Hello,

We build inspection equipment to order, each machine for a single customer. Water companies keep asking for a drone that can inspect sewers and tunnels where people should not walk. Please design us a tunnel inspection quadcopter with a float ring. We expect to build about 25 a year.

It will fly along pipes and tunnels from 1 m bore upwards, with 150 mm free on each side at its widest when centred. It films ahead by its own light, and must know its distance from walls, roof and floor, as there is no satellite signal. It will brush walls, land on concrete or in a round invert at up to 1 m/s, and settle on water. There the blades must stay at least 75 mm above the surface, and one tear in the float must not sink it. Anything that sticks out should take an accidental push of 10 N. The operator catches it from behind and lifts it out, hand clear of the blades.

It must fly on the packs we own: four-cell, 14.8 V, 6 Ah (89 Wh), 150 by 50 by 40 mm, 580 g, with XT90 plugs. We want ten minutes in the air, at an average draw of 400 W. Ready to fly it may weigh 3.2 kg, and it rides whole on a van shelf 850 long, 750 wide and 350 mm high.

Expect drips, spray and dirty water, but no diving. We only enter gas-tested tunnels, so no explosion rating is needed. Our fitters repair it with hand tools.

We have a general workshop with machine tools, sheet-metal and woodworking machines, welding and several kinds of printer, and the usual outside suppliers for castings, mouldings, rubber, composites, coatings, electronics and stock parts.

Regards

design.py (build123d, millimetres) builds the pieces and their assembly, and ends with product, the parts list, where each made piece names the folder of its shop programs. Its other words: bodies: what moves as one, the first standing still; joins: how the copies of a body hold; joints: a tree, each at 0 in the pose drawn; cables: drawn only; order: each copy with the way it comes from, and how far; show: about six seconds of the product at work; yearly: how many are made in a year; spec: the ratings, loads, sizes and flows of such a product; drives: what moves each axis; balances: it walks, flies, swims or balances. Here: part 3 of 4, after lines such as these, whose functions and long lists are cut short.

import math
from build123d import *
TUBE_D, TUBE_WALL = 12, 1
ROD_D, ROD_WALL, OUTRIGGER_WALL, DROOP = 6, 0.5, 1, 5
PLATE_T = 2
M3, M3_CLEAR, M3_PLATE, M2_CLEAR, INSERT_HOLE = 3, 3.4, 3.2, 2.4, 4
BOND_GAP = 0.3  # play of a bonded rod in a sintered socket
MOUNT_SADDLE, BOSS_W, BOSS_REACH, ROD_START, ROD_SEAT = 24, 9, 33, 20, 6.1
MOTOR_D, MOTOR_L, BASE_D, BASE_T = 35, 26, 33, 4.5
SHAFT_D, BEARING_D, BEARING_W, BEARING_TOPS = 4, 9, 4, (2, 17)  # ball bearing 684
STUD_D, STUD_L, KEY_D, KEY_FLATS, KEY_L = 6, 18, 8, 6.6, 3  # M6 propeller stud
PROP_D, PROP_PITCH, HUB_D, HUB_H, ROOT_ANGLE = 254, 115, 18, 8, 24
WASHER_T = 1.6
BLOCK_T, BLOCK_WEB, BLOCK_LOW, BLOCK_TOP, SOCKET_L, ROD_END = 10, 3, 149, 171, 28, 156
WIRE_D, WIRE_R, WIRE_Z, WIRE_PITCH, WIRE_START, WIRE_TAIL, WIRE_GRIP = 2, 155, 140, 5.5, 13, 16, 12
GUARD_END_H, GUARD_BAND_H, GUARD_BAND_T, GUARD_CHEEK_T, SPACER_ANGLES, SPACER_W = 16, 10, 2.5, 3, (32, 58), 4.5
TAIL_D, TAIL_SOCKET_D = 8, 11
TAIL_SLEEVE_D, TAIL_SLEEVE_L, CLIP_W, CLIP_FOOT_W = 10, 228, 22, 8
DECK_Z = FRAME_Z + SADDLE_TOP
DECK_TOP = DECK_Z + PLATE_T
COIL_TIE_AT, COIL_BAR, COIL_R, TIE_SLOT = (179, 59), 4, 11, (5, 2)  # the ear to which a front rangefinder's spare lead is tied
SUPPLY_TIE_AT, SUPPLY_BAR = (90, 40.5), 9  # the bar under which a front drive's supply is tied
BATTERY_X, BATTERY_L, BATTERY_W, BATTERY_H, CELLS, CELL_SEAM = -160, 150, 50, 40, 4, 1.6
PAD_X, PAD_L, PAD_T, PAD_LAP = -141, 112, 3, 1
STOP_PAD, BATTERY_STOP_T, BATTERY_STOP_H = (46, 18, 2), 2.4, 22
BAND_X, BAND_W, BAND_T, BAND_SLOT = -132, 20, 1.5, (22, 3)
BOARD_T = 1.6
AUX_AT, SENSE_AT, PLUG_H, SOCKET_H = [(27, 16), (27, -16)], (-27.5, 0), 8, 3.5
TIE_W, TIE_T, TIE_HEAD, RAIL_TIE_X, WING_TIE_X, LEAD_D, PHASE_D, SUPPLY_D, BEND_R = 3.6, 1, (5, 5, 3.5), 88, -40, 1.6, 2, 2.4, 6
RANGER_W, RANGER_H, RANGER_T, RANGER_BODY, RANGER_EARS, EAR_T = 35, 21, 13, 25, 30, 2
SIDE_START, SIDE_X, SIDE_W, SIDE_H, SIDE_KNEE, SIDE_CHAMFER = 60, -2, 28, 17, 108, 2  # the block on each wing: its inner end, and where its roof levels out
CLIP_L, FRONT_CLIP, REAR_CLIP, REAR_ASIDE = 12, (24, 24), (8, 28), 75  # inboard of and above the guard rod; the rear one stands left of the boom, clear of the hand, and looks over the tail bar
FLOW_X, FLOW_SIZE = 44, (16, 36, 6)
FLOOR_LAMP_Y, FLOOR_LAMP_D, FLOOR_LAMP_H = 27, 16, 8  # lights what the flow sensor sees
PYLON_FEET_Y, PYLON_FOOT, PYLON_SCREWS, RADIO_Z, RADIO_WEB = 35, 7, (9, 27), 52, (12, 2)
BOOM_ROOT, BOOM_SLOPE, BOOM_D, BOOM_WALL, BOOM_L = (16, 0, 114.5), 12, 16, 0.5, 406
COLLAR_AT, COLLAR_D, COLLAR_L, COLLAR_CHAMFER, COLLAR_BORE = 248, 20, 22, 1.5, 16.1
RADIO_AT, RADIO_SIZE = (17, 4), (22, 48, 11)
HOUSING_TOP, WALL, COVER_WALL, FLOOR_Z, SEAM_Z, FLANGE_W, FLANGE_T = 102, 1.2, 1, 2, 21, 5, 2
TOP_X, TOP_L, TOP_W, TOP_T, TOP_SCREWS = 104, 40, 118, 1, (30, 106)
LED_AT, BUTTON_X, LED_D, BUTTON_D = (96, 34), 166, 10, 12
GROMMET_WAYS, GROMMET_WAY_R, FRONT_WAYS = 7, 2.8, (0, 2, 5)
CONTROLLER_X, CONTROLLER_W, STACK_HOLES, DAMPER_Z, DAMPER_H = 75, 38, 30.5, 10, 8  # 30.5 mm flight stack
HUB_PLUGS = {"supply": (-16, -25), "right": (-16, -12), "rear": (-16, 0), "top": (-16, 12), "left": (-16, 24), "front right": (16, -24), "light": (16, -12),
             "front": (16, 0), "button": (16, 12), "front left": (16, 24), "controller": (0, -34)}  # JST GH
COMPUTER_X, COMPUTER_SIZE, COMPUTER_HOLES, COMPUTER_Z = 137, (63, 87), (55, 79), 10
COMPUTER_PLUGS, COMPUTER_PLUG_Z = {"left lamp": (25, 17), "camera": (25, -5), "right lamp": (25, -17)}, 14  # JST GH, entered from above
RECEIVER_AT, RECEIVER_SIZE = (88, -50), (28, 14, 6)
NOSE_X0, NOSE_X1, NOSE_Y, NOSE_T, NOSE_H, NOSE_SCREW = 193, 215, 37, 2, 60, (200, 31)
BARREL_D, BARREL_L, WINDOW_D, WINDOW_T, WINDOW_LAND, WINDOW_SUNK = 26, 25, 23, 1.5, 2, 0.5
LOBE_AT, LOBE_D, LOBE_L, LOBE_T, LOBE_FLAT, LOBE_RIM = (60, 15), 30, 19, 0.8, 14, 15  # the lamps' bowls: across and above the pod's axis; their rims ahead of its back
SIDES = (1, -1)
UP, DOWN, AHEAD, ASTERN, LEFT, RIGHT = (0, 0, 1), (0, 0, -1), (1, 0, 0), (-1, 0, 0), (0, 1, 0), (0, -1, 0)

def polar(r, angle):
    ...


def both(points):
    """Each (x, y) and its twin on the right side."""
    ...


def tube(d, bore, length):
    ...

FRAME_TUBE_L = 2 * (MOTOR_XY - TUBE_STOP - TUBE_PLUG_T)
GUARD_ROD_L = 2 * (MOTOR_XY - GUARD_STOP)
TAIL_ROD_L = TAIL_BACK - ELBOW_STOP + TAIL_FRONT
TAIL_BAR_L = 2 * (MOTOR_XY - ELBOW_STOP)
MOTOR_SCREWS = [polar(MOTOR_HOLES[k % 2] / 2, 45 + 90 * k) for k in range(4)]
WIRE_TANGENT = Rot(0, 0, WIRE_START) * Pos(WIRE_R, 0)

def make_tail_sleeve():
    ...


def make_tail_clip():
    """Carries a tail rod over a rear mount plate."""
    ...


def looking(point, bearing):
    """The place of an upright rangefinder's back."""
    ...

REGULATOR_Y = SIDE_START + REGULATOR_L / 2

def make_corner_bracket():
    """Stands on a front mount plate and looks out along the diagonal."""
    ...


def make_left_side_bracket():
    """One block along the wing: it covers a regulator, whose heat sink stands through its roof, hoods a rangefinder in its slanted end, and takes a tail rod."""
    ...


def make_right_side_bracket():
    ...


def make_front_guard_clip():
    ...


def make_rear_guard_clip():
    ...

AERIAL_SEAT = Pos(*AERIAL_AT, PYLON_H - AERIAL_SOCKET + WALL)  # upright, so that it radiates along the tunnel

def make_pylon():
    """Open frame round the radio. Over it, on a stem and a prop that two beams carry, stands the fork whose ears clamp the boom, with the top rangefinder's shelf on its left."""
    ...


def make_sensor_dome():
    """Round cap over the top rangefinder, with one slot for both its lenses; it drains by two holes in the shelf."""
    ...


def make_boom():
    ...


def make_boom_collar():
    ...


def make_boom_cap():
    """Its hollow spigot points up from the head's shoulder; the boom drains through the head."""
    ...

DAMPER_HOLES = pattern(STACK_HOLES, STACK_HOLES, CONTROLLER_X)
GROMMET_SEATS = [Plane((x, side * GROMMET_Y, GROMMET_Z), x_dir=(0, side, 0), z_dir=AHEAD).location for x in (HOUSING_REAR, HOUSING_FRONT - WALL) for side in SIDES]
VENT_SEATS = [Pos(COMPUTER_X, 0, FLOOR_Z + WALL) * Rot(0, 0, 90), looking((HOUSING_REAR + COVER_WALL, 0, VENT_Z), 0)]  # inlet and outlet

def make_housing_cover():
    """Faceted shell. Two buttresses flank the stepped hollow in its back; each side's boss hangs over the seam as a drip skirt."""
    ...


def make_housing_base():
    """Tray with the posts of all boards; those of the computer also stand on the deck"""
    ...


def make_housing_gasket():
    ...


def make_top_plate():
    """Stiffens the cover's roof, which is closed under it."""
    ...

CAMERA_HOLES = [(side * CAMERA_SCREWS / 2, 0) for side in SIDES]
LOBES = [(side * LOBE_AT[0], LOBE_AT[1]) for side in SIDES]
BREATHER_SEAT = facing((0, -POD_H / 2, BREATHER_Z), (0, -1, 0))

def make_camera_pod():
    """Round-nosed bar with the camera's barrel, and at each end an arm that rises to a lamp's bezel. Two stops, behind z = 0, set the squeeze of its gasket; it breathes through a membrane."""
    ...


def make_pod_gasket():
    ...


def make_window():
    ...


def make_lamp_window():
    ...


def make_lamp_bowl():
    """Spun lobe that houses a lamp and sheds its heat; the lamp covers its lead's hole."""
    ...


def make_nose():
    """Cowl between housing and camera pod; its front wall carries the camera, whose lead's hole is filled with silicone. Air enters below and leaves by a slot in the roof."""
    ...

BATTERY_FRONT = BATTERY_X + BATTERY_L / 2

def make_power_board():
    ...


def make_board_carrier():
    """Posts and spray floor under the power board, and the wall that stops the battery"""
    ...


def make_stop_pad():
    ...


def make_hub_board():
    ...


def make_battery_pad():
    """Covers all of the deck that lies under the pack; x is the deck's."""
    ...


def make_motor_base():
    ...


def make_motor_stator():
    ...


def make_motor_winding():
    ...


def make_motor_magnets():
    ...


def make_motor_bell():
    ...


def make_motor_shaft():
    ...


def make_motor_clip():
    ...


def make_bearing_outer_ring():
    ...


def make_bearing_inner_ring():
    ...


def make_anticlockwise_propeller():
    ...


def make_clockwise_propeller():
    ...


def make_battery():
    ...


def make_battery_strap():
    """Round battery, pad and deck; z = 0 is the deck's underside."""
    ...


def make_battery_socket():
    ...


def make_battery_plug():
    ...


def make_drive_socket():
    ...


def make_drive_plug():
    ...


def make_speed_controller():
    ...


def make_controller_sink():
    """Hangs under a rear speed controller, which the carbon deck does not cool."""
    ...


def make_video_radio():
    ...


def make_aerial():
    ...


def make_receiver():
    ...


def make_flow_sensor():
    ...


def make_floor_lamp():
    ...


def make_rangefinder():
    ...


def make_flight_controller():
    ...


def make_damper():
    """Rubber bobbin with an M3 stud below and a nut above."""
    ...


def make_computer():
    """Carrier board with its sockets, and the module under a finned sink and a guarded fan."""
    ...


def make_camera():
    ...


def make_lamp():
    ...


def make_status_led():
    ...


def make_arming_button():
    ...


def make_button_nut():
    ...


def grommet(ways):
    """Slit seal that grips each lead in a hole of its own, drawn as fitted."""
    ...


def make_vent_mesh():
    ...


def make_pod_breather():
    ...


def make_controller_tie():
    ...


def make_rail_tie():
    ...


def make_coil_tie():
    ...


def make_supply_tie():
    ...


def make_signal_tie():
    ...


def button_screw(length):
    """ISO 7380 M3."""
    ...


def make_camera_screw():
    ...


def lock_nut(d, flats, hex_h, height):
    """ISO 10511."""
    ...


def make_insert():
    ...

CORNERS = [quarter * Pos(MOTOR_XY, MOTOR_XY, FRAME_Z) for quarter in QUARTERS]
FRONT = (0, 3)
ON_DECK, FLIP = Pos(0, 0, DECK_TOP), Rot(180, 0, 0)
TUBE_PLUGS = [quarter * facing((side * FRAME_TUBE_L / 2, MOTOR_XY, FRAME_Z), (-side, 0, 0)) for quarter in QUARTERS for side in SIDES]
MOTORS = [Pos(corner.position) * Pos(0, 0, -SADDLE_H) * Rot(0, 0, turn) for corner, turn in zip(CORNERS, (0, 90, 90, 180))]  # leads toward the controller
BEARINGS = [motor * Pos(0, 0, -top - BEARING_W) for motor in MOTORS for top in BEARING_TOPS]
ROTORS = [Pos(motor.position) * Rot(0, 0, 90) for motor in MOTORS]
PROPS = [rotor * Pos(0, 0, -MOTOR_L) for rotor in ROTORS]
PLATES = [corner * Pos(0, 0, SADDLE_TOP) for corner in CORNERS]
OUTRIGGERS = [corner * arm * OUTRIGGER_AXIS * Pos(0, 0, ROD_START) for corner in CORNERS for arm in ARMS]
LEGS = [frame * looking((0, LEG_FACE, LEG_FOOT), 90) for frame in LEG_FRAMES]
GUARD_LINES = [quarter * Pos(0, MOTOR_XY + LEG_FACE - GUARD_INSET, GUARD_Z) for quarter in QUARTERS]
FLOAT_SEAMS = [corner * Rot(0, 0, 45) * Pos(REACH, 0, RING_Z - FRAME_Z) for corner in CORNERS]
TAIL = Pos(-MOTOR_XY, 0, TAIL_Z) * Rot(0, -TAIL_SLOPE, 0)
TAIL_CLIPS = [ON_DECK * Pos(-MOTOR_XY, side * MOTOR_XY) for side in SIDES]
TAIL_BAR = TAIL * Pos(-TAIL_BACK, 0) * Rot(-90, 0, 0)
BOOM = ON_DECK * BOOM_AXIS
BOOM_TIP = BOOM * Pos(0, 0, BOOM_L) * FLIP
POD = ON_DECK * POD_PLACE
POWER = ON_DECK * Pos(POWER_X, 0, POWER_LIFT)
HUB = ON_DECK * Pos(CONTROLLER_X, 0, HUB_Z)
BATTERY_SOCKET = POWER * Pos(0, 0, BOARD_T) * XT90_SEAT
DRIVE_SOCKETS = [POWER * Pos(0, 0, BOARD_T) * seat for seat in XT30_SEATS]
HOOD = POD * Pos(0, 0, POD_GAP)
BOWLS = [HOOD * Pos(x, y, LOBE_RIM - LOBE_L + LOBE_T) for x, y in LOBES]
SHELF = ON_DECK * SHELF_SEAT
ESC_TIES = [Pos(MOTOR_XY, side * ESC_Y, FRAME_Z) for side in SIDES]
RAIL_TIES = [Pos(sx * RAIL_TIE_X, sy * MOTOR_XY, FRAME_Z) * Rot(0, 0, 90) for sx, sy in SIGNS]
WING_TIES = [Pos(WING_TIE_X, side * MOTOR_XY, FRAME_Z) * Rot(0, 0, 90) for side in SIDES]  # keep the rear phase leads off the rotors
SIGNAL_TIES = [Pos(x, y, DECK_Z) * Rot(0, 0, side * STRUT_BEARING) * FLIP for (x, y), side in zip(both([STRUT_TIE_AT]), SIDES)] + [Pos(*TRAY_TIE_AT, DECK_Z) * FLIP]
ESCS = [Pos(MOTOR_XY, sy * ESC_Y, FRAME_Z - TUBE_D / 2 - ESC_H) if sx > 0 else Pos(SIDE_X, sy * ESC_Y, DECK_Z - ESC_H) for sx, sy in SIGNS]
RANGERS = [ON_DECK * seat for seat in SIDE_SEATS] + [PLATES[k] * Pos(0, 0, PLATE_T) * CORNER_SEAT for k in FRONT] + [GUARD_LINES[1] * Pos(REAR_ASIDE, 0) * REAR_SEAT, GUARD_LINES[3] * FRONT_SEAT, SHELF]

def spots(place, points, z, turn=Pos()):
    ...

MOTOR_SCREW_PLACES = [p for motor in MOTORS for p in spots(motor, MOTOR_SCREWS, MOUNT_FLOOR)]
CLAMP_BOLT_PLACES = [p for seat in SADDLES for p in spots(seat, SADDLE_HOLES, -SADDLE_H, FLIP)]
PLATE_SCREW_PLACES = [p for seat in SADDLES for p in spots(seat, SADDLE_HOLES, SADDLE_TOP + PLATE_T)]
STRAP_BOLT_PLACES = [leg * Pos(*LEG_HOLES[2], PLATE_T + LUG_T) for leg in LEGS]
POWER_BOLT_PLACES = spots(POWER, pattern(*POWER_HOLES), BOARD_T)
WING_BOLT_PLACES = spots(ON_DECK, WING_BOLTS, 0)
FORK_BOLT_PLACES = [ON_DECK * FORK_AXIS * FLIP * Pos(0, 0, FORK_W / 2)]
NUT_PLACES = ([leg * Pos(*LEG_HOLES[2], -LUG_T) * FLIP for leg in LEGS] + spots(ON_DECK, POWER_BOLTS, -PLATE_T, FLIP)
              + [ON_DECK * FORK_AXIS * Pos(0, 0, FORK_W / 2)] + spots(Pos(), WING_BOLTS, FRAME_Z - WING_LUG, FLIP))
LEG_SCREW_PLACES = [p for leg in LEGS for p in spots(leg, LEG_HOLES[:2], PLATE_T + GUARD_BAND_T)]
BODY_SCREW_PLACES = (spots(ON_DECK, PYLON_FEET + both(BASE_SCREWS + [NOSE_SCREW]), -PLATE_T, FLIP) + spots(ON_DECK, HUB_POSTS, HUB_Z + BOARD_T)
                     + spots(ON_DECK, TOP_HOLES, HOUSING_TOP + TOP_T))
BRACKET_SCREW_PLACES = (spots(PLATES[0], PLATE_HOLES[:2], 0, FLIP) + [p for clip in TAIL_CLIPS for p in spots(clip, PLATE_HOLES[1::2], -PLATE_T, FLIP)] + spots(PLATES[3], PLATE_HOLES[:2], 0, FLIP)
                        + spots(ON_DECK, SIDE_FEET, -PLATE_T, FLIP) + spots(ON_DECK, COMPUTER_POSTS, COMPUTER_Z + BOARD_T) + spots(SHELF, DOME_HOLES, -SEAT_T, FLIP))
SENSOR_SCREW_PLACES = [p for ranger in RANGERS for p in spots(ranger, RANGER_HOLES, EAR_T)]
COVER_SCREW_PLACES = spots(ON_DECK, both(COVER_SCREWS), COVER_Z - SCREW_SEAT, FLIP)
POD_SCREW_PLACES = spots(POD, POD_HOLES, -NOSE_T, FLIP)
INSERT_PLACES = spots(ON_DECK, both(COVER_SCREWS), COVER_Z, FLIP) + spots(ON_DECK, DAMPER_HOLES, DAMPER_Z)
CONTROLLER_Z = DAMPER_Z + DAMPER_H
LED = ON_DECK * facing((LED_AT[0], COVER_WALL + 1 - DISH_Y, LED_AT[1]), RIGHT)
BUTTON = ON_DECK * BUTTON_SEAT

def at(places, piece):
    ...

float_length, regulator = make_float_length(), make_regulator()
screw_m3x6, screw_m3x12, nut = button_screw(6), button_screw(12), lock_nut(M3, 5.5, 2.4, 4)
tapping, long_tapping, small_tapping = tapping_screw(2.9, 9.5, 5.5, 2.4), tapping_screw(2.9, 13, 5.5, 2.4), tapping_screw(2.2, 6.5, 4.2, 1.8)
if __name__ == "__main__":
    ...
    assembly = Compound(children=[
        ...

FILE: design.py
        TAIL_BAR * Pos(0, 0, -TAIL_SLEEVE_L / 2) * make_tail_sleeve(),  # Tail sleeve-1
        *at(TAIL_CLIPS, make_tail_clip()),  # Tail clip
        ON_DECK * make_left_side_bracket(),  # Left side bracket-1
        ON_DECK * make_right_side_bracket(),  # Right side bracket-1
        *at([PLATES[k] * Pos(0, 0, PLATE_T) for k in FRONT], make_corner_bracket()),  # Corner bracket
        GUARD_LINES[1] * Pos(REAR_ASIDE, 0) * make_rear_guard_clip(),  # Rear guard clip-1
        GUARD_LINES[3] * make_front_guard_clip(),  # Front guard clip-1
        ON_DECK * make_pylon(),  # Pylon-1
        SHELF * make_sensor_dome(),  # Sensor dome-1
        BOOM * make_boom(),  # Boom-1
        BOOM * Pos(0, 0, COLLAR_AT) * make_boom_collar(),  # Boom collar-1
        BOOM_TIP * make_boom_cap(),  # Boom cap-1
        ON_DECK * make_housing_base(),  # Housing base-1
        ON_DECK * Pos(0, 0, SEAM_Z) * make_housing_gasket(),  # Housing gasket-1
        ON_DECK * make_housing_cover(),  # Housing cover-1
        ON_DECK * Pos(TOP_X, 0, HOUSING_TOP) * make_top_plate(),  # Top plate-1
        ON_DECK * make_nose(),  # Nose-1
        *at(BOWLS, make_lamp_bowl()),  # Lamp bowl
        HOOD * make_camera_pod(),  # Camera pod-1
        HOOD * BREATHER_SEAT * make_pod_breather(),  # Pod breather-1
        POD * make_pod_gasket(),  # Pod gasket-1
        HOOD * Pos(0, 0, BARREL_L - WINDOW_T - WINDOW_SUNK) * make_window(),  # Window-1
        *at(spots(HOOD, LOBES, LOBE_RIM), make_lamp_window()),  # Lamp window
        ON_DECK * make_board_carrier(),  # Board carrier-1
        ON_DECK * looking((BATTERY_FRONT, 0, BATTERY_STOP_H - STOP_PAD[1] / 2), 0) * make_stop_pad(),  # Stop pad-1
        POWER * make_power_board(),  # Power board-1
        HUB * make_hub_board(),  # Hub board-1
        ON_DECK * make_battery_pad(),  # Battery pad-1
        *at(MOTORS, make_motor_base()),  # Motor base
        *at(MOTORS, make_motor_stator()),  # Motor stator
        *at(MOTORS, make_motor_winding()),  # Motor winding
        *at(BEARINGS, make_bearing_outer_ring()),  # Motor bearing outer ring
        *at(BEARINGS, make_bearing_inner_ring()),  # Motor bearing inner ring
        *at(ROTORS, make_motor_bell()),  # Motor bell
        *at(ROTORS, make_motor_magnets()),  # Motor magnets
        *at(ROTORS, make_motor_shaft()),  # Motor shaft
        *at([rotor * Pos(0, 0, -BEARING_TOPS[0]) for rotor in ROTORS], make_motor_clip()),  # Motor clip
        *at(PROPS[0::2], make_clockwise_propeller()),  # Clockwise propeller
        *at(PROPS[1::2], make_anticlockwise_propeller()),  # Anticlockwise propeller
        *at([prop * Pos(0, 0, -HUB_H) * FLIP for prop in PROPS], tube(12, 6.4, WASHER_T)),  # Propeller washer
        *at([prop * Pos(0, 0, -HUB_H - WASHER_T) * FLIP for prop in PROPS], lock_nut(STUD_D, 10, 5.2, 7)),  # Propeller nut
        ON_DECK * Pos(BATTERY_X, 0, PAD_T) * make_battery(),  # Battery-1
        Pos(BAND_X, 0, DECK_Z) * make_battery_strap(),  # Battery strap-1
        BATTERY_SOCKET * make_battery_socket(),  # Battery socket-1
        BATTERY_SOCKET * make_battery_plug(),  # Battery plug-1
        *at(DRIVE_SOCKETS, make_drive_socket()),  # Drive socket
        *at(DRIVE_SOCKETS, make_drive_plug()),  # Drive plug
        *at(ESCS, make_speed_controller()),  # Speed controller
        *at(ESCS[1:3], make_controller_sink()),  # Controller sink
        *at(ESC_TIES, make_controller_tie()),  # Controller tie
        *at(RAIL_TIES, make_rail_tie()),  # Rail tie
        *at(WING_TIES, make_rail_tie()),  # Wing tie
        *at(spots(ON_DECK, both([COIL_TIE_AT]), 0), make_coil_tie()),  # Coil tie
        *at(spots(ON_DECK, both([SUPPLY_TIE_AT]), -PLATE_T, FLIP), make_supply_tie()),  # Supply tie
        *at(SIGNAL_TIES, make_signal_tie()),  # Signal tie
        ON_DECK * Pos(SIDE_X, REGULATOR_Y) * regulator,  # Regulator 12 V-1
        ON_DECK * Pos(SIDE_X, -REGULATOR_Y) * Rot(0, 0, 180) * regulator,  # Regulator 5 V-1
        ON_DECK * Pos(*RADIO_AT, RADIO_Z) * make_video_radio(),  # Video radio-1
        ON_DECK * AERIAL_SEAT * make_aerial(),  # Aerial-1
        ON_DECK * Pos(*RECEIVER_AT, FLOOR_Z + WALL) * make_receiver(),  # Receiver-1
        Pos(FLOW_X, 0, DECK_Z) * FLIP * make_flow_sensor(),  # Flow sensor-1
        Pos(FLOW_X, FLOOR_LAMP_Y, DECK_Z) * FLIP * make_floor_lamp(),  # Floor lamp-1
        *at(RANGERS, make_rangefinder()),  # Rangefinder
        *at(spots(ON_DECK, DAMPER_HOLES, DAMPER_Z), make_damper()),  # Damper
        ON_DECK * Pos(CONTROLLER_X, 0, CONTROLLER_Z) * make_flight_controller(),  # Flight controller-1
        ON_DECK * Pos(COMPUTER_X, 0, COMPUTER_Z) * make_computer(),  # Computer-1
        POD * make_camera(),  # Camera-1
        *at(BOWLS, make_lamp()),  # Lamp
        LED * make_status_led(),  # Status LED-1
        BUTTON * make_arming_button(),  # Arming button-1
        BUTTON * Pos(0, 0, -COVER_WALL) * FLIP * make_button_nut(),  # Button nut-1
        *at([ON_DECK * seat for seat in GROMMET_SEATS[:2]], grommet(range(GROMMET_WAYS))),  # Rear grommet
        *at([ON_DECK * seat for seat in GROMMET_SEATS[2:]], grommet(FRONT_WAYS)),  # Front grommet
        *at([ON_DECK * seat for seat in VENT_SEATS], make_vent_mesh()),  # Vent mesh
        *at(INSERT_PLACES, make_insert()),  # Insert
        *at(MOTOR_SCREW_PLACES, screw_m3x6),  # Motor screw, thread lock
        *at(CLAMP_BOLT_PLACES, screw_m3x12),  # Clamp bolt
        *at(PLATE_SCREW_PLACES, screw_m3x6),  # Plate screw
        *at(STRAP_BOLT_PLACES, screw_m3x12),  # Strap bolt
        *at(POWER_BOLT_PLACES, button_screw(16)),  # Board bolt
        *at(WING_BOLT_PLACES, button_screw(20)),  # Wing bolt
        *at(FORK_BOLT_PLACES, button_screw(30)),  # Fork bolt
        *at(NUT_PLACES, nut),  # Lock nut
        *at(LEG_SCREW_PLACES, long_tapping),  # Leg screw
        *at(BODY_SCREW_PLACES, tapping),  # Body screw
        *at(BRACKET_SCREW_PLACES, small_tapping),  # Bracket screw
        *at(SENSOR_SCREW_PLACES, small_tapping),  # Sensor screw
        *at(COVER_SCREW_PLACES, button_screw(8)),  # Cover screw
        *at(POD_SCREW_PLACES, long_tapping),  # Pod screw
        *at(spots(ON_DECK, DAMPER_HOLES, CONTROLLER_Z + BOARD_T), screw_m3x6),  # Controller screw
        *at(spots(POD, CAMERA_HOLES, -NOSE_T, FLIP), make_camera_screw()),  # Camera screw
    ])


# ---------------------------------------------------------------- product
BLACK, CARBON, NYLON = "#1c1c1f plastic", "#202124 plastic", "#26262a plastic"
ANODISED = "#1d1d20 anodised aluminium"
LAMINATE, ALLOY, BOWL_ALLOY, SINTERED = "phenolic laminate", "aluminium 7075-T6", "aluminium 5052-H32", "PA12"
MOTOR = "brushless outrunner motor 2814, 900 rpm/V, 14.8 V, 18 A, sensorless, with two 684 ball bearings"
CARBON_DENSITY = 1.55  # g/cm3


def made(folder, material, finish, **more):
    return {"folder": folder, "material": material, "finish": finish, **more}


def bought(name, finish, material, grams, **more):
    return {"bought": name, "finish": finish, "material": material, "grams": grams, **more}


def carbon_tube(d, wall, length):
    grams = round(math.pi * (d - wall) * wall * length * CARBON_DENSITY / 1000, 1)
    return bought(f"roll-wrapped carbon fibre tube {d} x {d - 2 * wall:g}, cut to {length:g}", CARBON, "carbon fibre", grams)

def standard(name, finish="stainless steel"):
    return {"bought": name, "finish": finish, "material": "stainless steel 304"}


def thread(male, d, pitch, point, start, end):
    return {"male": male, "d": d, "pitch": pitch, "from": [*point, start], "to": [*point, end]}


# Every screw that enters metal goes in with medium thread lock, unless it has a lock nut.
# Clamp bolts are tightened in turn to 0.35 N m, with the saddles' gaps kept equal; the fork's bolt to 0.18 N m over the drag of its lock nut.
# The power board is varnished after soldering, with its sockets masked. The pack's sleeve is film of 0.1 mm and is not drawn.
PIECES = {
    "Motor mount": made("motor_mount", "aluminium 6061-T6", ANODISED),
    "Upper saddle": made("upper_saddle", "aluminium 6061-T6", ANODISED),
    "Lower saddle": made("lower_saddle", "aluminium 6061-T6", ANODISED),
    "Wing clamp": made("wing_clamp", SINTERED, NYLON),
    "Mount plate": made("mount_plate", LAMINATE, CARBON),
    "Deck": made("deck", "carbon fibre", CARBON),
    "Left leg block": made("left_leg_block", SINTERED, NYLON),
    "Right leg block": made("right_leg_block", SINTERED, NYLON),
    "Leg": made("leg", ALLOY, ANODISED),
    "Guard sleeve": made("guard_sleeve", "ABS", "#f2f2f0 plastic"),
    "Guard wire": made("guard_wire", ALLOY, ANODISED),
    "Left guard end": made("left_guard_end", SINTERED, NYLON),
    "Right guard end": made("right_guard_end", SINTERED, NYLON),
    "Guard spacer": made("guard_spacer", SINTERED, NYLON),
    "Float strap": made("float_strap", SINTERED, NYLON, flexible=True),
    "Side float": made("float_length", "foam", "#e3d63c foam"),
    "Rear float": made("float_length", "foam", "#f0a6d2 foam"),
    "Front float": made("float_length", "foam", "#3b9fd8 foam"),
    "Float plug": made("float_plug", "foam", "white foam"),
    "Tail elbow": made("tail_elbow", SINTERED, NYLON),
    "Tail sleeve": made("tail_sleeve", "foam", "#f4bf3a foam"),
    "Tail clip": made("tail_clip", SINTERED, NYLON),
    "Left side bracket": made("left_side_bracket", SINTERED, "#34313f plastic"),
    "Right side bracket": made("right_side_bracket", SINTERED, "#34313f plastic"),
    "Corner bracket": made("corner_bracket", SINTERED, NYLON),
    "Rear guard clip": made("rear_guard_clip", SINTERED, NYLON),
    "Front guard clip": made("front_guard_clip", SINTERED, NYLON),
    "Pylon": made("pylon", SINTERED, "#4a4a52 plastic"),
    "Sensor dome": made("sensor_dome", SINTERED, "#38383e plastic"),
    "Boom collar": made("boom_collar", "ABS", "#d8304c plastic"),
    "Boom cap": made("boom_cap", "ABS", BLACK),
    "Housing base": made("housing_base", SINTERED, BLACK),
    "Housing gasket": made("housing_gasket", "foam", "black foam"),
    "Housing cover": made("housing_cover", SINTERED, BLACK),
    "Top plate": made("top_plate", LAMINATE, CARBON),
    "Nose": made("nose", SINTERED, BLACK),
    "Lamp bowl": made("lamp_bowl", BOWL_ALLOY, "#55555c anodised aluminium"),
    "Camera pod": made("camera_pod", SINTERED, "#38383e plastic"),
    "Pod gasket": made("pod_gasket", "foam", "black foam"),
    "Window": made("window", "PC", "clear"),
    "Lamp window": made("lamp_window", "PC", "clear"),
    "Board carrier": made("board_carrier", SINTERED, NYLON),
    "Stop pad": made("stop_pad", "foam", "black foam"),
    "Power board": made("power_board", "FR4", "black plastic"),
    "Hub board": made("hub_board", "FR4", "green plastic"),
    "Battery pad": made("battery_pad", "foam", "black foam"),
    "Frame tube": carbon_tube(TUBE_D, TUBE_WALL, FRAME_TUBE_L),
    "Outrigger": carbon_tube(ROD_D, OUTRIGGER_WALL, ROD_END - ROD_START),
    "Guard rod": carbon_tube(ROD_D, ROD_WALL, GUARD_ROD_L),
    "Tail rod": carbon_tube(TAIL_D, ROD_WALL, TAIL_ROD_L),
    "Tail bar": carbon_tube(ROD_D, ROD_WALL, TAIL_BAR_L),
    "Boom": carbon_tube(BOOM_D, BOOM_WALL, BOOM_L),
    "Motor base": bought(MOTOR, "aluminium", "aluminium", 13, threads=[thread(False, M3, 0.5, p, 0, -BASE_T) for p in MOTOR_SCREWS]),
    "Motor stator": bought(MOTOR, "dark grey paint", "steel", 24),
    "Motor winding": bought(MOTOR, "copper", "copper", 17),
    "Motor bearing outer ring": bought(MOTOR, "stainless steel", "stainless steel", 0.7),
    "Motor bearing inner ring": bought(MOTOR, "stainless steel", "stainless steel", 0.3),
    "Motor bell": bought(MOTOR, ANODISED, "steel", 24),
    "Motor magnets": bought(MOTOR, "nickel", "steel", 13),
    "Motor shaft": bought(MOTOR, "stainless steel", "stainless steel", 7, threads=[thread(True, STUD_D, 1, (0, 0), -MOTOR_L - KEY_L, -MOTOR_L - STUD_L)]),
    "Motor clip": bought(MOTOR, "stainless steel", "stainless steel", 0.1),
    "Clockwise propeller": bought("propeller 10 x 4.5 inch, clockwise", "#55575c plastic", "PA6-GF30", 14),
    "Anticlockwise propeller": bought("propeller 10 x 4.5 inch, anticlockwise", "#55575c plastic", "PA6-GF30", 14),
    "Propeller washer": standard("ISO7089 M6"),
    "Propeller nut": standard("ISO7040 M6"),
    "Battery": bought("lithium polymer battery 4S 14.8 V 6 Ah 89 Wh 25C, with balance lead, in a sealed film sleeve", "#d5d7dc plastic", "plastic", 585),
    "Battery strap": bought("hook-and-loop strap 20 x 250", "#2c2c33 fabric", "fabric", 5, flexible=True),
    "Battery socket": bought("XT90 board connector, 90 A", "#e8c21e plastic", "PA6", 7),
    "Battery plug": bought("XT90 cable connector, 90 A", "#e8c21e plastic", "PA6", 7),
    "Drive socket": bought("XT30 board connector, 30 A", "#e8c21e plastic", "PA6", 1),
    "Drive plug": bought("XT30 cable connector, 30 A", "#e8c21e plastic", "PA6", 1),
    "Speed controller": bought("brushless speed controller 30 A 14.8 V, with settable current limit, potted, with its leads", BLACK, "plastic", 26),
    "Controller sink": bought("finned heat sink 12 x 28 x 6", "aluminium", "aluminium", 3),
    "Controller tie": bought("cable tie 3.6 x 100, black", BLACK, "PA6", 0.4, flexible=True),
    "Rail tie": bought("cable tie 3.6 x 100, white", "white plastic", "PA6", 0.3, flexible=True),
    "Wing tie": bought("cable tie 3.6 x 100, black", BLACK, "PA6", 0.3, flexible=True),
    "Coil tie": bought("cable tie 3.6 x 100, black", BLACK, "PA6", 0.2, flexible=True),
    "Supply tie": bought("cable tie 3.6 x 100, black", BLACK, "PA6", 0.2, flexible=True),
    "Signal tie": bought("cable tie 3.6 x 100, black", BLACK, "PA6", 0.2, flexible=True),
    "Regulator 12 V": bought("step-down regulator module 12 V 4 A, potted, with heat sink", "aluminium", "aluminium", 22),
    "Regulator 5 V": bought("step-down regulator module 5 V 3 A, potted, with heat sink", "aluminium", "aluminium", 22),
    "Video radio": bought("video and data radio 2.4 GHz, 12 V 4 W", "#b3172b anodised aluminium", "aluminium", 24),
    "Aerial": bought("stub aerial 2.4 GHz with radome", BLACK, "plastic", 4),
    "Receiver": bought("control receiver 868 MHz, 5 V", BLACK, "plastic", 4),
    "Flow sensor": bought("optical flow sensor with laser altimeter, 5 V", BLACK, "plastic", 4),
    "Floor lamp": bought("white LED lamp module with driver, 60 degrees, potted, 12 V 1 W", "chrome", "aluminium", 4),
    "Rangefinder": bought("time-of-flight rangefinder 8 m, 5 V 0.35 W, I2C", "#2b2b31 plastic", "plastic", 6),
    "Damper": bought("rubber vibration damper 7 x 8, M3 male-female", "#3060c0 rubber", "brass", 1,
                     threads=[thread(True, M3, 0.5, (0, 0), 0, -4), thread(False, M3, 0.5, (0, 0), DAMPER_H, DAMPER_H - 5.5)]),
    "Flight controller": bought("flight controller 30.5 mm with two inertial sensors and barometer, 5 V 1 W", "#1d3f8a plastic", "FR4", 10),
    "Computer": bought("companion computer on carrier board, 12 V 10 W, with heat sink and fan", "#3a3d40 anodised aluminium", "aluminium", 160),
    "Camera": bought("USB camera module with M12 lens, 5 V 1 W, its lead ending in a JST GH plug", BLACK, "aluminium", 28, threads=[thread(False, 2, 0.4, p, 0, 5) for p in CAMERA_HOLES]),
    "Lamp": bought("white LED lamp module with driver and reflector, 12 V 3 W", "chrome", "aluminium", 16),
    "Status LED": bought("violet LED 10 mm, diffused, 3.2 V 20 mA", "#d23cf0 plastic", "plastic", 1),
    "Arming button": bought("sealed push button 12 mm, momentary, 1 A", "#d5d7dc plastic", "plastic", 4, threads=[thread(True, BUTTON_D, 0.75, (0, 0), 0, -14)]),
    "Button nut": bought("panel nut M12 x 0.75", "nickel", "brass", 1, threads=[thread(False, BUTTON_D, 0.75, (0, 0), 0, 2)]),
    "Rear grommet": bought("slit grommet for 7 leads of 1.6, hole 10, panel 1.2", "black rubber", "silicone", 0.5),
    "Front grommet": bought("slit grommet for 3 leads of 1.6, hole 10, panel 1.2", "black rubber", "silicone", 0.5),
    "Vent mesh": bought("water-repellent vent mesh 60 x 32, with adhesive rim", "black fabric", "fabric", 0.2),
    "Pod breather": bought("adhesive membrane vent 8 mm", "black fabric", "fabric", 0.1),
    "Tube plug": bought(f"ribbed tube insert {TUBE_D} x {TUBE_WALL}", BLACK, "LDPE", 0.3),
    "Insert": {"bought": "INSERT M3x4"},
    "Motor screw, thread lock": standard("ISO7380 M3x6"),
    "Clamp bolt": standard("ISO7380 M3x12"),
    "Plate screw": standard("ISO7380 M3x6", "blackened steel"),
    "Strap bolt": standard("ISO7380 M3x12", "blackened steel"),
    "Board bolt": standard("ISO7380 M3x16"),
    "Wing bolt": standard("ISO7380 M3x20", "blackened steel"),
    "Fork bolt": standard("ISO7380 M3x30"),
    "Lock nut": standard("ISO10511 M3", "blackened steel"),
    "Leg screw": standard("TAPPING 2.9x13", "blackened steel"),
    "Body screw": standard("TAPPING 2.9x9.5"),
    "Bracket screw": standard("TAPPING 2.2x6.5"),
    "Sensor screw": standard("TAPPING 2.2x6.5", "blackened steel"),
    "Cover screw": standard("ISO7380 M3x8"),
    "Pod screw": standard("TAPPING 2.9x13"),
    "Controller screw": standard("ISO7380 M3x6"),
    "Camera screw": standard("ISO4762 M2x5"),
}


def named(piece, numbers):
    return [f"{piece}-{n}" for n in (range(1, numbers + 1) if isinstance(numbers, int) else numbers)]


def way(place, local=UP):
    return [round(v, 4) for v in (Location((0, 0, 0), place.orientation) * Pos(*local)).position]


def put(copies, direction=UP, travel=40):
    return {"put": [copies] if isinstance(copies, str) else copies, "from": list(direction), "travel": travel}


def fasten(piece, places, numbers=None, travel=30):
    """Screws or nuts, each along its own axis; those that come the same way share a step."""
    steps = {}
    for n in numbers or range(1, len(places) + 1):
        steps.setdefault(tuple(way(places[n - 1])), []).append(f"{piece}-{n}")
    return [put(copies, direction, travel) for direction, copies in steps.items()]


def aside(name, steps, direction=UP, travel=60):
    return [{"group": name, "steps": steps}, put("@" + name, direction, travel)]


def motor_parts(k):
    rings = (2 * k + 1, 2 * k + 2)
    fixed = [f"Motor {part}-{k + 1}" for part in ("base", "stator", "winding")] + named("Motor bearing outer ring", rings)
    turning = [f"Motor {part}-{k + 1}" for part in ("bell", "magnets", "shaft", "clip")] + named("Motor bearing inner ring", rings)
    return fixed, turning


ROTOR_NAMES = ["front left rotor", "rear left rotor", "rear right rotor", "front right rotor"]
SPINS = [-1, 1, -1, 1]  # 1: anticlockwise from above
PROP_COPIES = ["Clockwise propeller-1", "Anticlockwise propeller-1", "Clockwise propeller-2", "Anticlockwise propeller-2"]
FLOAT_COPIES = ["Side float-1", "Rear float-1", "Side float-2", "Front float-1"]
PLATE_RIDERS = ["Corner bracket-1", "Tail clip-1", "Tail clip-2", "Corner bracket-2"]
GUARD_CLIPS = ["Rear guard clip-1", "Front guard clip-1"]
GROMMETS = named("Rear grommet", 2) + named("Front grommet", 2)
SIDE_BRACKETS = ["Left side bracket-1", "Right side bracket-1"]


# Rods, wires and rear speed controllers are bonded with epoxy, foam with contact adhesive, lamps and controller sinks with thermal epoxy, windows, bowls and LED with neutral silicone.
def joins():
    out = []
    for k in range(4):
        n, after, before = k + 1, (k + 1) % 4 + 1, (k - 1) % 4 + 1
        for arm, side, hand in ((2 * k + 1, n, "Left"), (2 * k + 2, before, "Right")):
            clamped, leg_block_name = f"Frame tube-{n + before - side}", f"{hand} leg block-{n}"
            out += [[clamped, f"Motor mount-{n}", "clamp"], [clamped, f"Upper saddle-{arm}", "clamp"], [f"Outrigger-{arm}", leg_block_name, "glue"],
                    [f"Guard rod-{side}", leg_block_name, "glue"], [FLOAT_COPIES[side - 1], f"Float strap-{arm}", "tie"],
                    [f"Float plug-{n}", FLOAT_COPIES[side - 1], "glue"], [f"Outrigger-{arm}", f"Motor mount-{n}", "glue"]]
            out += [[wire, holder, "glue"] for wire in named("Guard wire", range(3 * k + 1, 3 * k + 4)) for holder in (f"{hand} guard end-{n}", f"Guard spacer-{arm}")]
        out += [[FLOAT_COPIES[k], FLOAT_COPIES[after - 1], "weld"], [f"Rail tie-{n}", f"Frame tube-{(1, 1, 3, 3)[k]}", "tie"], [f"Drive socket-{n}", "Power board-1", "solder"],
                [f"Drive plug-{n}", f"Drive socket-{n}", "press"], [GROMMETS[k], "Housing base-1", "snap"]]
        out += [[plug, f"Frame tube-{n}", "press"] for plug in named("Tube plug", (2 * n - 1, 2 * n))]
    out += [[f"Frame tube-{side}", half, "clamp"] for n, side in enumerate((4, 4, 2, 2), 1) for half in (f"Upper saddle-{n + 8}", f"Lower saddle-{n}")]
    for n in (1, 2):
        out += [[f"Tail rod-{n}", holder, "glue"] for holder in (SIDE_BRACKETS[n - 1], f"Tail clip-{n}", f"Tail elbow-{n}")]
        out += [["Tail bar-1", f"Tail elbow-{n}", "glue"], [GUARD_CLIPS[n - 1], f"Guard rod-{2 * n}", "glue"], [f"Guard sleeve-{n}", f"Guard rod-{2 * n - 1}", "glue"],
                [f"Lamp-{n}", f"Lamp bowl-{n}", "glue"], [f"Vent mesh-{n}", ("Housing base-1", "Housing cover-1")[n - 1], "glue"], [f"Coil tie-{n}", "Deck-1", "tie"],
                [f"Supply tie-{n}", "Deck-1", "tie"], [f"Wing tie-{n}", f"Frame tube-{2 * n - 1}", "tie"], [f"Wing clamp-{n}", f"Frame tube-{2 * n - 1}", "clamp"],
                [f"Controller tie-{n}", "Frame tube-4", "tie"], [f"Controller tie-{n}", f"Speed controller-{FRONT[n - 1] + 1}", "tie"], [f"Speed controller-{n + 1}", "Deck-1", "glue"],
                [f"Controller sink-{n}", f"Speed controller-{n + 1}", "glue"],
                [f"Lamp bowl-{n}", "Camera pod-1", "glue"], [f"Lamp window-{n}", "Camera pod-1", "glue"]]
    out += [[tie, "Deck-1", "tie"] for tie in named("Signal tie", len(SIGNAL_TIES))]
    out += [[insert, "Housing cover-1" if n < 6 else "Housing base-1", "press"] for n, insert in enumerate(named("Insert", len(INSERT_PLACES)))]
    bonded = [("Tail sleeve", "Tail bar"), ("Boom collar", "Boom"), ("Boom cap", "Boom"), ("Aerial", "Pylon"), ("Battery pad", "Deck"), ("Regulator 12 V", "Deck"),
              ("Regulator 5 V", "Deck"), ("Flow sensor", "Deck"), ("Video radio", "Pylon"), ("Receiver", "Housing base"), ("Status LED", "Housing cover"), ("Window", "Camera pod"),
              ("Pod breather", "Camera pod"), ("Floor lamp", "Deck"), ("Stop pad", "Board carrier")]
    return out + [[a + "-1", b + "-1", "glue"] for a, b in bonded] + [
        ["Boom-1", "Pylon-1", "clamp"], ["Battery socket-1", "Power board-1", "solder"],
        ["Battery plug-1", "Battery socket-1", "press"], ["Battery strap-1", "Battery-1", "tie"], ["Battery strap-1", "Deck-1", "tie"]]


def frame_order():
    """The tubes stop on the mounts' shoulders; plates and deck bring their saddles with them, and square the frame before a clamp is closed."""
    steps = []
    for k in range(4):
        drive = [{"put": [f"Motor mount-{k + 1}"]}, put(sum(motor_parts(k), []), DOWN, 20), *fasten("Motor screw, thread lock", MOTOR_SCREW_PLACES, range(4 * k + 1, 4 * k + 5))]
        clamp = [] if k % 2 else [put(f"Wing clamp-{k // 2 + 1}", AHEAD, 70)]
        rail = [{"put": [f"Frame tube-{k + 1}"]}, *clamp, *[put(f"Tube plug-{n}", way(TUBE_PLUGS[n - 1], DOWN), 10) for n in (2 * k + 1, 2 * k + 2)]]
        steps += aside(f"drive {k + 1}", drive, DOWN) + aside(f"tube {k + 1}", rail)
    for k, rider in enumerate(PLATE_RIDERS):
        steps += aside(f"plate {k + 1}", [{"put": [f"Mount plate-{k + 1}"]}, put(rider), *fasten("Bracket screw", BRACKET_SCREW_PLACES, (2 * k + 1, 2 * k + 2)),
                                          put(named("Upper saddle", (2 * k + 1, 2 * k + 2)), DOWN), *fasten("Plate screw", PLATE_SCREW_PLACES, range(4 * k + 1, 4 * k + 5))])
    steps += aside("deck", [{"put": ["Deck-1"]}, put(named("Upper saddle", range(9, 13)), DOWN), *fasten("Plate screw", PLATE_SCREW_PLACES, range(17, 25))])
    for n in range(1, 5):
        steps += [put(f"Lower saddle-{n}", DOWN), *fasten("Clamp bolt", CLAMP_BOLT_PLACES, (2 * n + 15, 2 * n + 16))]
    steps += fasten("Clamp bolt", CLAMP_BOLT_PLACES, range(1, 17)) + fasten("Wing bolt", WING_BOLT_PLACES) + fasten("Lock nut", NUT_PLACES, (14, 15), 10)
    for k, line in enumerate(GUARD_LINES):  # each guard is bonded in a jig with its two outriggers, and these into the mounts
        after = (k + 1) % 4 + 1
        guard = [{"put": [f"Guard rod-{k + 1}"]}, put(GUARD_CLIPS[k // 2] if k % 2 else f"Guard sleeve-{k // 2 + 1}", way(line, AHEAD), 220),
                 put(f"Left leg block-{k + 1}", way(line, AHEAD)), put(f"Right leg block-{after}", way(line, ASTERN)),
                 put(named("Outrigger", (2 * k + 1, 2 * after)), way(OUTRIGGERS[2 * k], DOWN))]
        steps += aside(f"guard {k + 1}", guard, way(OUTRIGGERS[2 * k]))
    for k in range(4):
        wires, arms = named("Guard wire", range(3 * k + 1, 3 * k + 4)), (2 * k + 1, 2 * k + 2)
        cage = [{"put": [f"Left guard end-{k + 1}"]}, put(wires, way(CORNERS[k], (*polar(1, -WIRE_START), 0)), 20), put(f"Right guard end-{k + 1}", way(CORNERS[k] * WIRE_TANGENT, RIGHT), 20),
                *[put(f"Guard spacer-{n}", way(CORNERS[k], (*polar(1, a), 0)), 10) for n, a in zip(arms, SPACER_ANGLES)]]
        steps += [*fasten("Leg", LEGS, arms), *aside(f"wire guard {k + 1}", cage, way(CORNERS[k], (*polar(1, 45), 0)), 30), *fasten("Leg screw", LEG_SCREW_PLACES, range(4 * k + 1, 4 * k + 5))]
    bumper = [{"put": ["Tail bar-1"]}, put("Tail sleeve-1", LEFT, 260), put("Tail elbow-1", LEFT), put("Tail elbow-2", RIGHT)]
    return steps + [put(["Regulator 12 V-1", "Regulator 5 V-1"]), put(SIDE_BRACKETS), *fasten("Bracket screw", BRACKET_SCREW_PLACES, range(9, 13)),
                    put(named("Tail rod", 2), way(TAIL, ASTERN), 150), *aside("tail bumper", bumper, way(TAIL, ASTERN))]


def electrics_order():
    """Every unit is in place, and its lead plugged in through a bare hole, before the slit grommets and the cover go on."""
    carrier = [{"put": ["Board carrier-1"]}, put("Stop pad-1", ASTERN, 10)]
    power = [{"put": ["Power board-1"]}, put(["Battery socket-1", *named("Drive socket", 4)])]
    base = [{"put": ["Housing base-1"]}, put(named("Insert", range(7, 11))), put("Vent mesh-1")]
    cover = [{"put": ["Housing cover-1"]}, put(named("Insert", 6), DOWN), put("Vent mesh-2", AHEAD, 10), put("Status LED-1", LEFT, 15), put("Arming button-1", way(BUTTON), 25),
             put("Button nut-1", way(BUTTON, DOWN), 20)]
    pylon = [{"put": ["Pylon-1"]}, {"put": ["Video radio-1"], "path": [[0, 0, 1], [-40, 0, 0]]}, put("Rangefinder-7", UP, 15), *fasten("Sensor screw", SENSOR_SCREW_PLACES, (13, 14), 15)]
    crown = [put("Sensor dome-1", UP, 25), *fasten("Bracket screw", BRACKET_SCREW_PLACES, (17, 18), 10), put("Aerial-1", UP, 15)]
    boom = [{"put": ["Boom-1"]}, put("Boom cap-1", way(BOOM), 15), put("Boom collar-1", way(BOOM), 170)]
    lobes = [step for n in (1, 2) for step in aside(f"lamp {n}", [{"put": [f"Lamp bowl-{n}"]}, put(f"Lamp-{n}", AHEAD)], ASTERN, 25)]
    hood = [{"put": ["Camera pod-1"]}, put("Window-1", AHEAD), put("Pod breather-1", DOWN, 10), put(named("Lamp window", 2), ASTERN, 25), *lobes]
    pod = [{"put": ["Nose-1"]}, put("Camera-1", AHEAD), put(named("Camera screw", 2), ASTERN), put("Pod gasket-1", AHEAD), *aside("camera hood", hood, AHEAD, 40), *fasten("Pod screw", POD_SCREW_PLACES)]
    return [put(named("Speed controller", 4), DOWN, 15), put(named("Controller sink", 2), DOWN, 10), {"put": named("Controller tie", 2) + named("Rail tie", 4) + named("Wing tie", 2), "in_place": "tied"}, *aside("board carrier", carrier),
            *aside("power board", power), *fasten("Board bolt", POWER_BOLT_PLACES), *fasten("Lock nut", NUT_PLACES, range(9, 13)), put(named("Drive plug", 4)),
            {"put": named("Signal tie", len(SIGNAL_TIES)), "in_place": "tied"}, put("Battery pad-1"), put(["Flow sensor-1", "Floor lamp-1"], DOWN), {"put": named("Supply tie", 2), "in_place": "tied"},
            *aside("housing base", base), *fasten("Body screw", BODY_SCREW_PLACES, range(5, 9)), put([*named("Damper", 4), "Receiver-1", "Computer-1"]),
            *fasten("Bracket screw", BRACKET_SCREW_PLACES, range(13, 17)), put("Flight controller-1"), put(named("Controller screw", 4)), put("Hub board-1"),
            *fasten("Body screw", BODY_SCREW_PLACES, range(11, 15)), *aside("pylon", pylon, UP, 110), *fasten("Body screw", BODY_SCREW_PLACES, range(1, 5)),
            *aside("boom", boom, way(BOOM)), *fasten("Fork bolt", FORK_BOLT_PLACES, travel=35), *fasten("Lock nut", NUT_PLACES, (13,), 10), *crown,
            *aside("camera pod", pod, UP, 70), *fasten("Body screw", BODY_SCREW_PLACES, (9, 10)),
            *fasten("Rangefinder", RANGERS, range(1, 7), 15), *fasten("Sensor screw", SENSOR_SCREW_PLACES, range(1, 13), 20),
            {"put": named("Coil tie", 2), "in_place": "tied"}, put(GROMMETS[:2], ASTERN, 10), put(GROMMETS[2:], AHEAD, 10), put("Housing gasket-1"),
            *aside("housing cover", cover, UP, 90), *fasten("Cover screw", COVER_SCREW_PLACES), put("Top plate-1"), *fasten("Body screw", BODY_SCREW_PLACES, range(15, 19))]


def final_order():
    """The ring is made as two halves, which are pushed together along its diagonal."""
    ahead = [way(seam, LEFT) for seam in FLOAT_SEAMS]
    halves = [[{"put": [FLOAT_COPIES[k]]}, put(f"Float plug-{k + 2}", ahead[k + 1], 25), put(FLOAT_COPIES[k + 1], ahead[k + 1], 25)] for k in (0, 2)]
    ring = [*halves[0], put(named("Float plug", (1, 3)), ahead[2], 25), *aside("second half", halves[1], ahead[2], 25)]
    return [*aside("float ring", ring, DOWN), {"put": named("Float strap", 8), "in_place": "opened"},
            *fasten("Strap bolt", STRAP_BOLT_PLACES), *fasten("Lock nut", NUT_PLACES, range(1, 9), 10),
            {"put": ["Battery-1"], "path": [[0, 0, 5], [-20, 0, 0], [0, -70, 0]]}, {"put": ["Battery strap-1"], "in_place": "threaded"},
            put(PROP_COPIES, DOWN), put(named("Propeller washer", 4), DOWN), put(named("Propeller nut", 4), DOWN), put("Battery plug-1", UP, 15)]


# ---------------------------------------------------------------- harness
RED, DARK, YELLOW, ORANGE, WHITE = "#d42a20 rubber", "black rubber", "#e8c21e rubber", "#e8702a rubber", "white rubber"


def lead(d, colours, points, across=LEFT, pins=None, start=None, end=None, pads=None, level=None):
    """One cable for each colour, side by side through the points; pins and pads: their pitch at the first and the last point; level: the point from which they lie flat."""
    points = [Vector(p) for p in points]
    legs = [(b - a).normalized() for a, b in zip(points, points[1:])]
    ways = [Vector(start or legs[0]), *[(a + b).normalized() for a, b in zip(legs, legs[1:])], Vector(end or legs[-1])]
    colours = [colours] if isinstance(colours, str) else colours
    cables, side = [{"d": d, "finish": colour, "through": []} for colour in colours], Vector(across)
    for i, (point, heading) in enumerate(zip(points, ways)):
        if level and i >= level:
            flat = heading.cross(Vector(UP)).normalized()
            side = flat * math.copysign(1, flat.dot(side))
        elif len(cables) > 1:
            side = (side - heading * side.dot(heading)).normalized()
        for j, cable in enumerate(cables):
            spot = point + side * ((j - (len(cables) - 1) / 2) * ({0: pins, len(points) - 1: pads}.get(i) or d + 0.3))
            cable["through"].append(["frame", [round(v, 2) for v in spot], [round(v, 3) for v in heading]])
    return cables


def mirrored(points, side):
    return [(x, side * y, z) for x, y, z in points]


def through_grommet(number, slot):
    """Into the housing, at one of seven places in a grommet."""
    x, y, z = (ON_DECK * GROMMET_SEATS[number] * Pos(0, 0, WALL / 2)).position
    dy, dz = polar(GROMMET_WAY_R, 360 * slot / GROMMET_WAYS)
    inward = 1 if number < 2 else -1
    return [(x + inward * step, y + math.copysign(1, y) * dy, z + dz) for step in (-5, -2.2, 2.2, 5)]


def into_socket(socket_top, out, sunk=0):
    """Up, over and down into a socket, from the side of +x (out 1) or -x (out -1)."""
    x, y, z = socket_top.position
    return [(x + out * (BEND_R + dx), y, z + 2 + dz) for dx, dz in (polar(BEND_R, 45 * k) for k in range(5))] + [(x, y, z - sunk)]


def onto_hub(plug):
    """Leads from astern climb over the board's edge; those from ahead arrive level."""
    x, y = HUB_PLUGS[plug]
    return into_socket(HUB * Pos(x, y, BOARD_T + SOCKET_H), math.copysign(1, x), SOCKET_H - 1)[2 * (x > 0):]


def onto_computer(plug):
    return into_socket(ON_DECK * Pos(COMPUTER_X, 0, COMPUTER_Z) * Pos(*COMPUTER_PLUGS[plug], COMPUTER_PLUG_Z), 1)


def coil():
    """The spare turn of a front rangefinder's lead, which passes twice through its tie."""
    x, y, z = *COIL_TIE_AT, DECK_TOP + (LEAD_D + BOND_GAP) / 2
    first, second = ([(x + step, y + side * (LEAD_D + BOND_GAP) / 2, z) for step in (-2, 2)] for side in SIDES)
    return [(x - COIL_R + 2, y + COIL_R, z - 2), *first, (x + COIL_R, y + COIL_R, z), (x, y + 2 * COIL_R, z + 1), (x - COIL_R - 2, y + COIL_R, z + 2), *second]


def through_tie(number):
    """Along the underside of the deck's bar that a signal tie goes round."""
    return [tuple((SIGNAL_TIES[number] * Pos(step, 0, (LEAD_D + BOND_GAP) / 2)).position) for step in (-2, 2)]


def from_ranger(number):
    return [tuple((RANGERS[number] * Pos(0, RANGER_H / 2 + rise, RANGER_T / 2 - back)).position) for rise, back in ((0, 0), (2, 0), (8.5, 6))]


def behind_ranger(number):
    """A lead that leaves by the hole in its rangefinder's seat."""
    return [tuple((RANGERS[number] * Pos(0, 0, -back)).position) for back in (0, 3)]
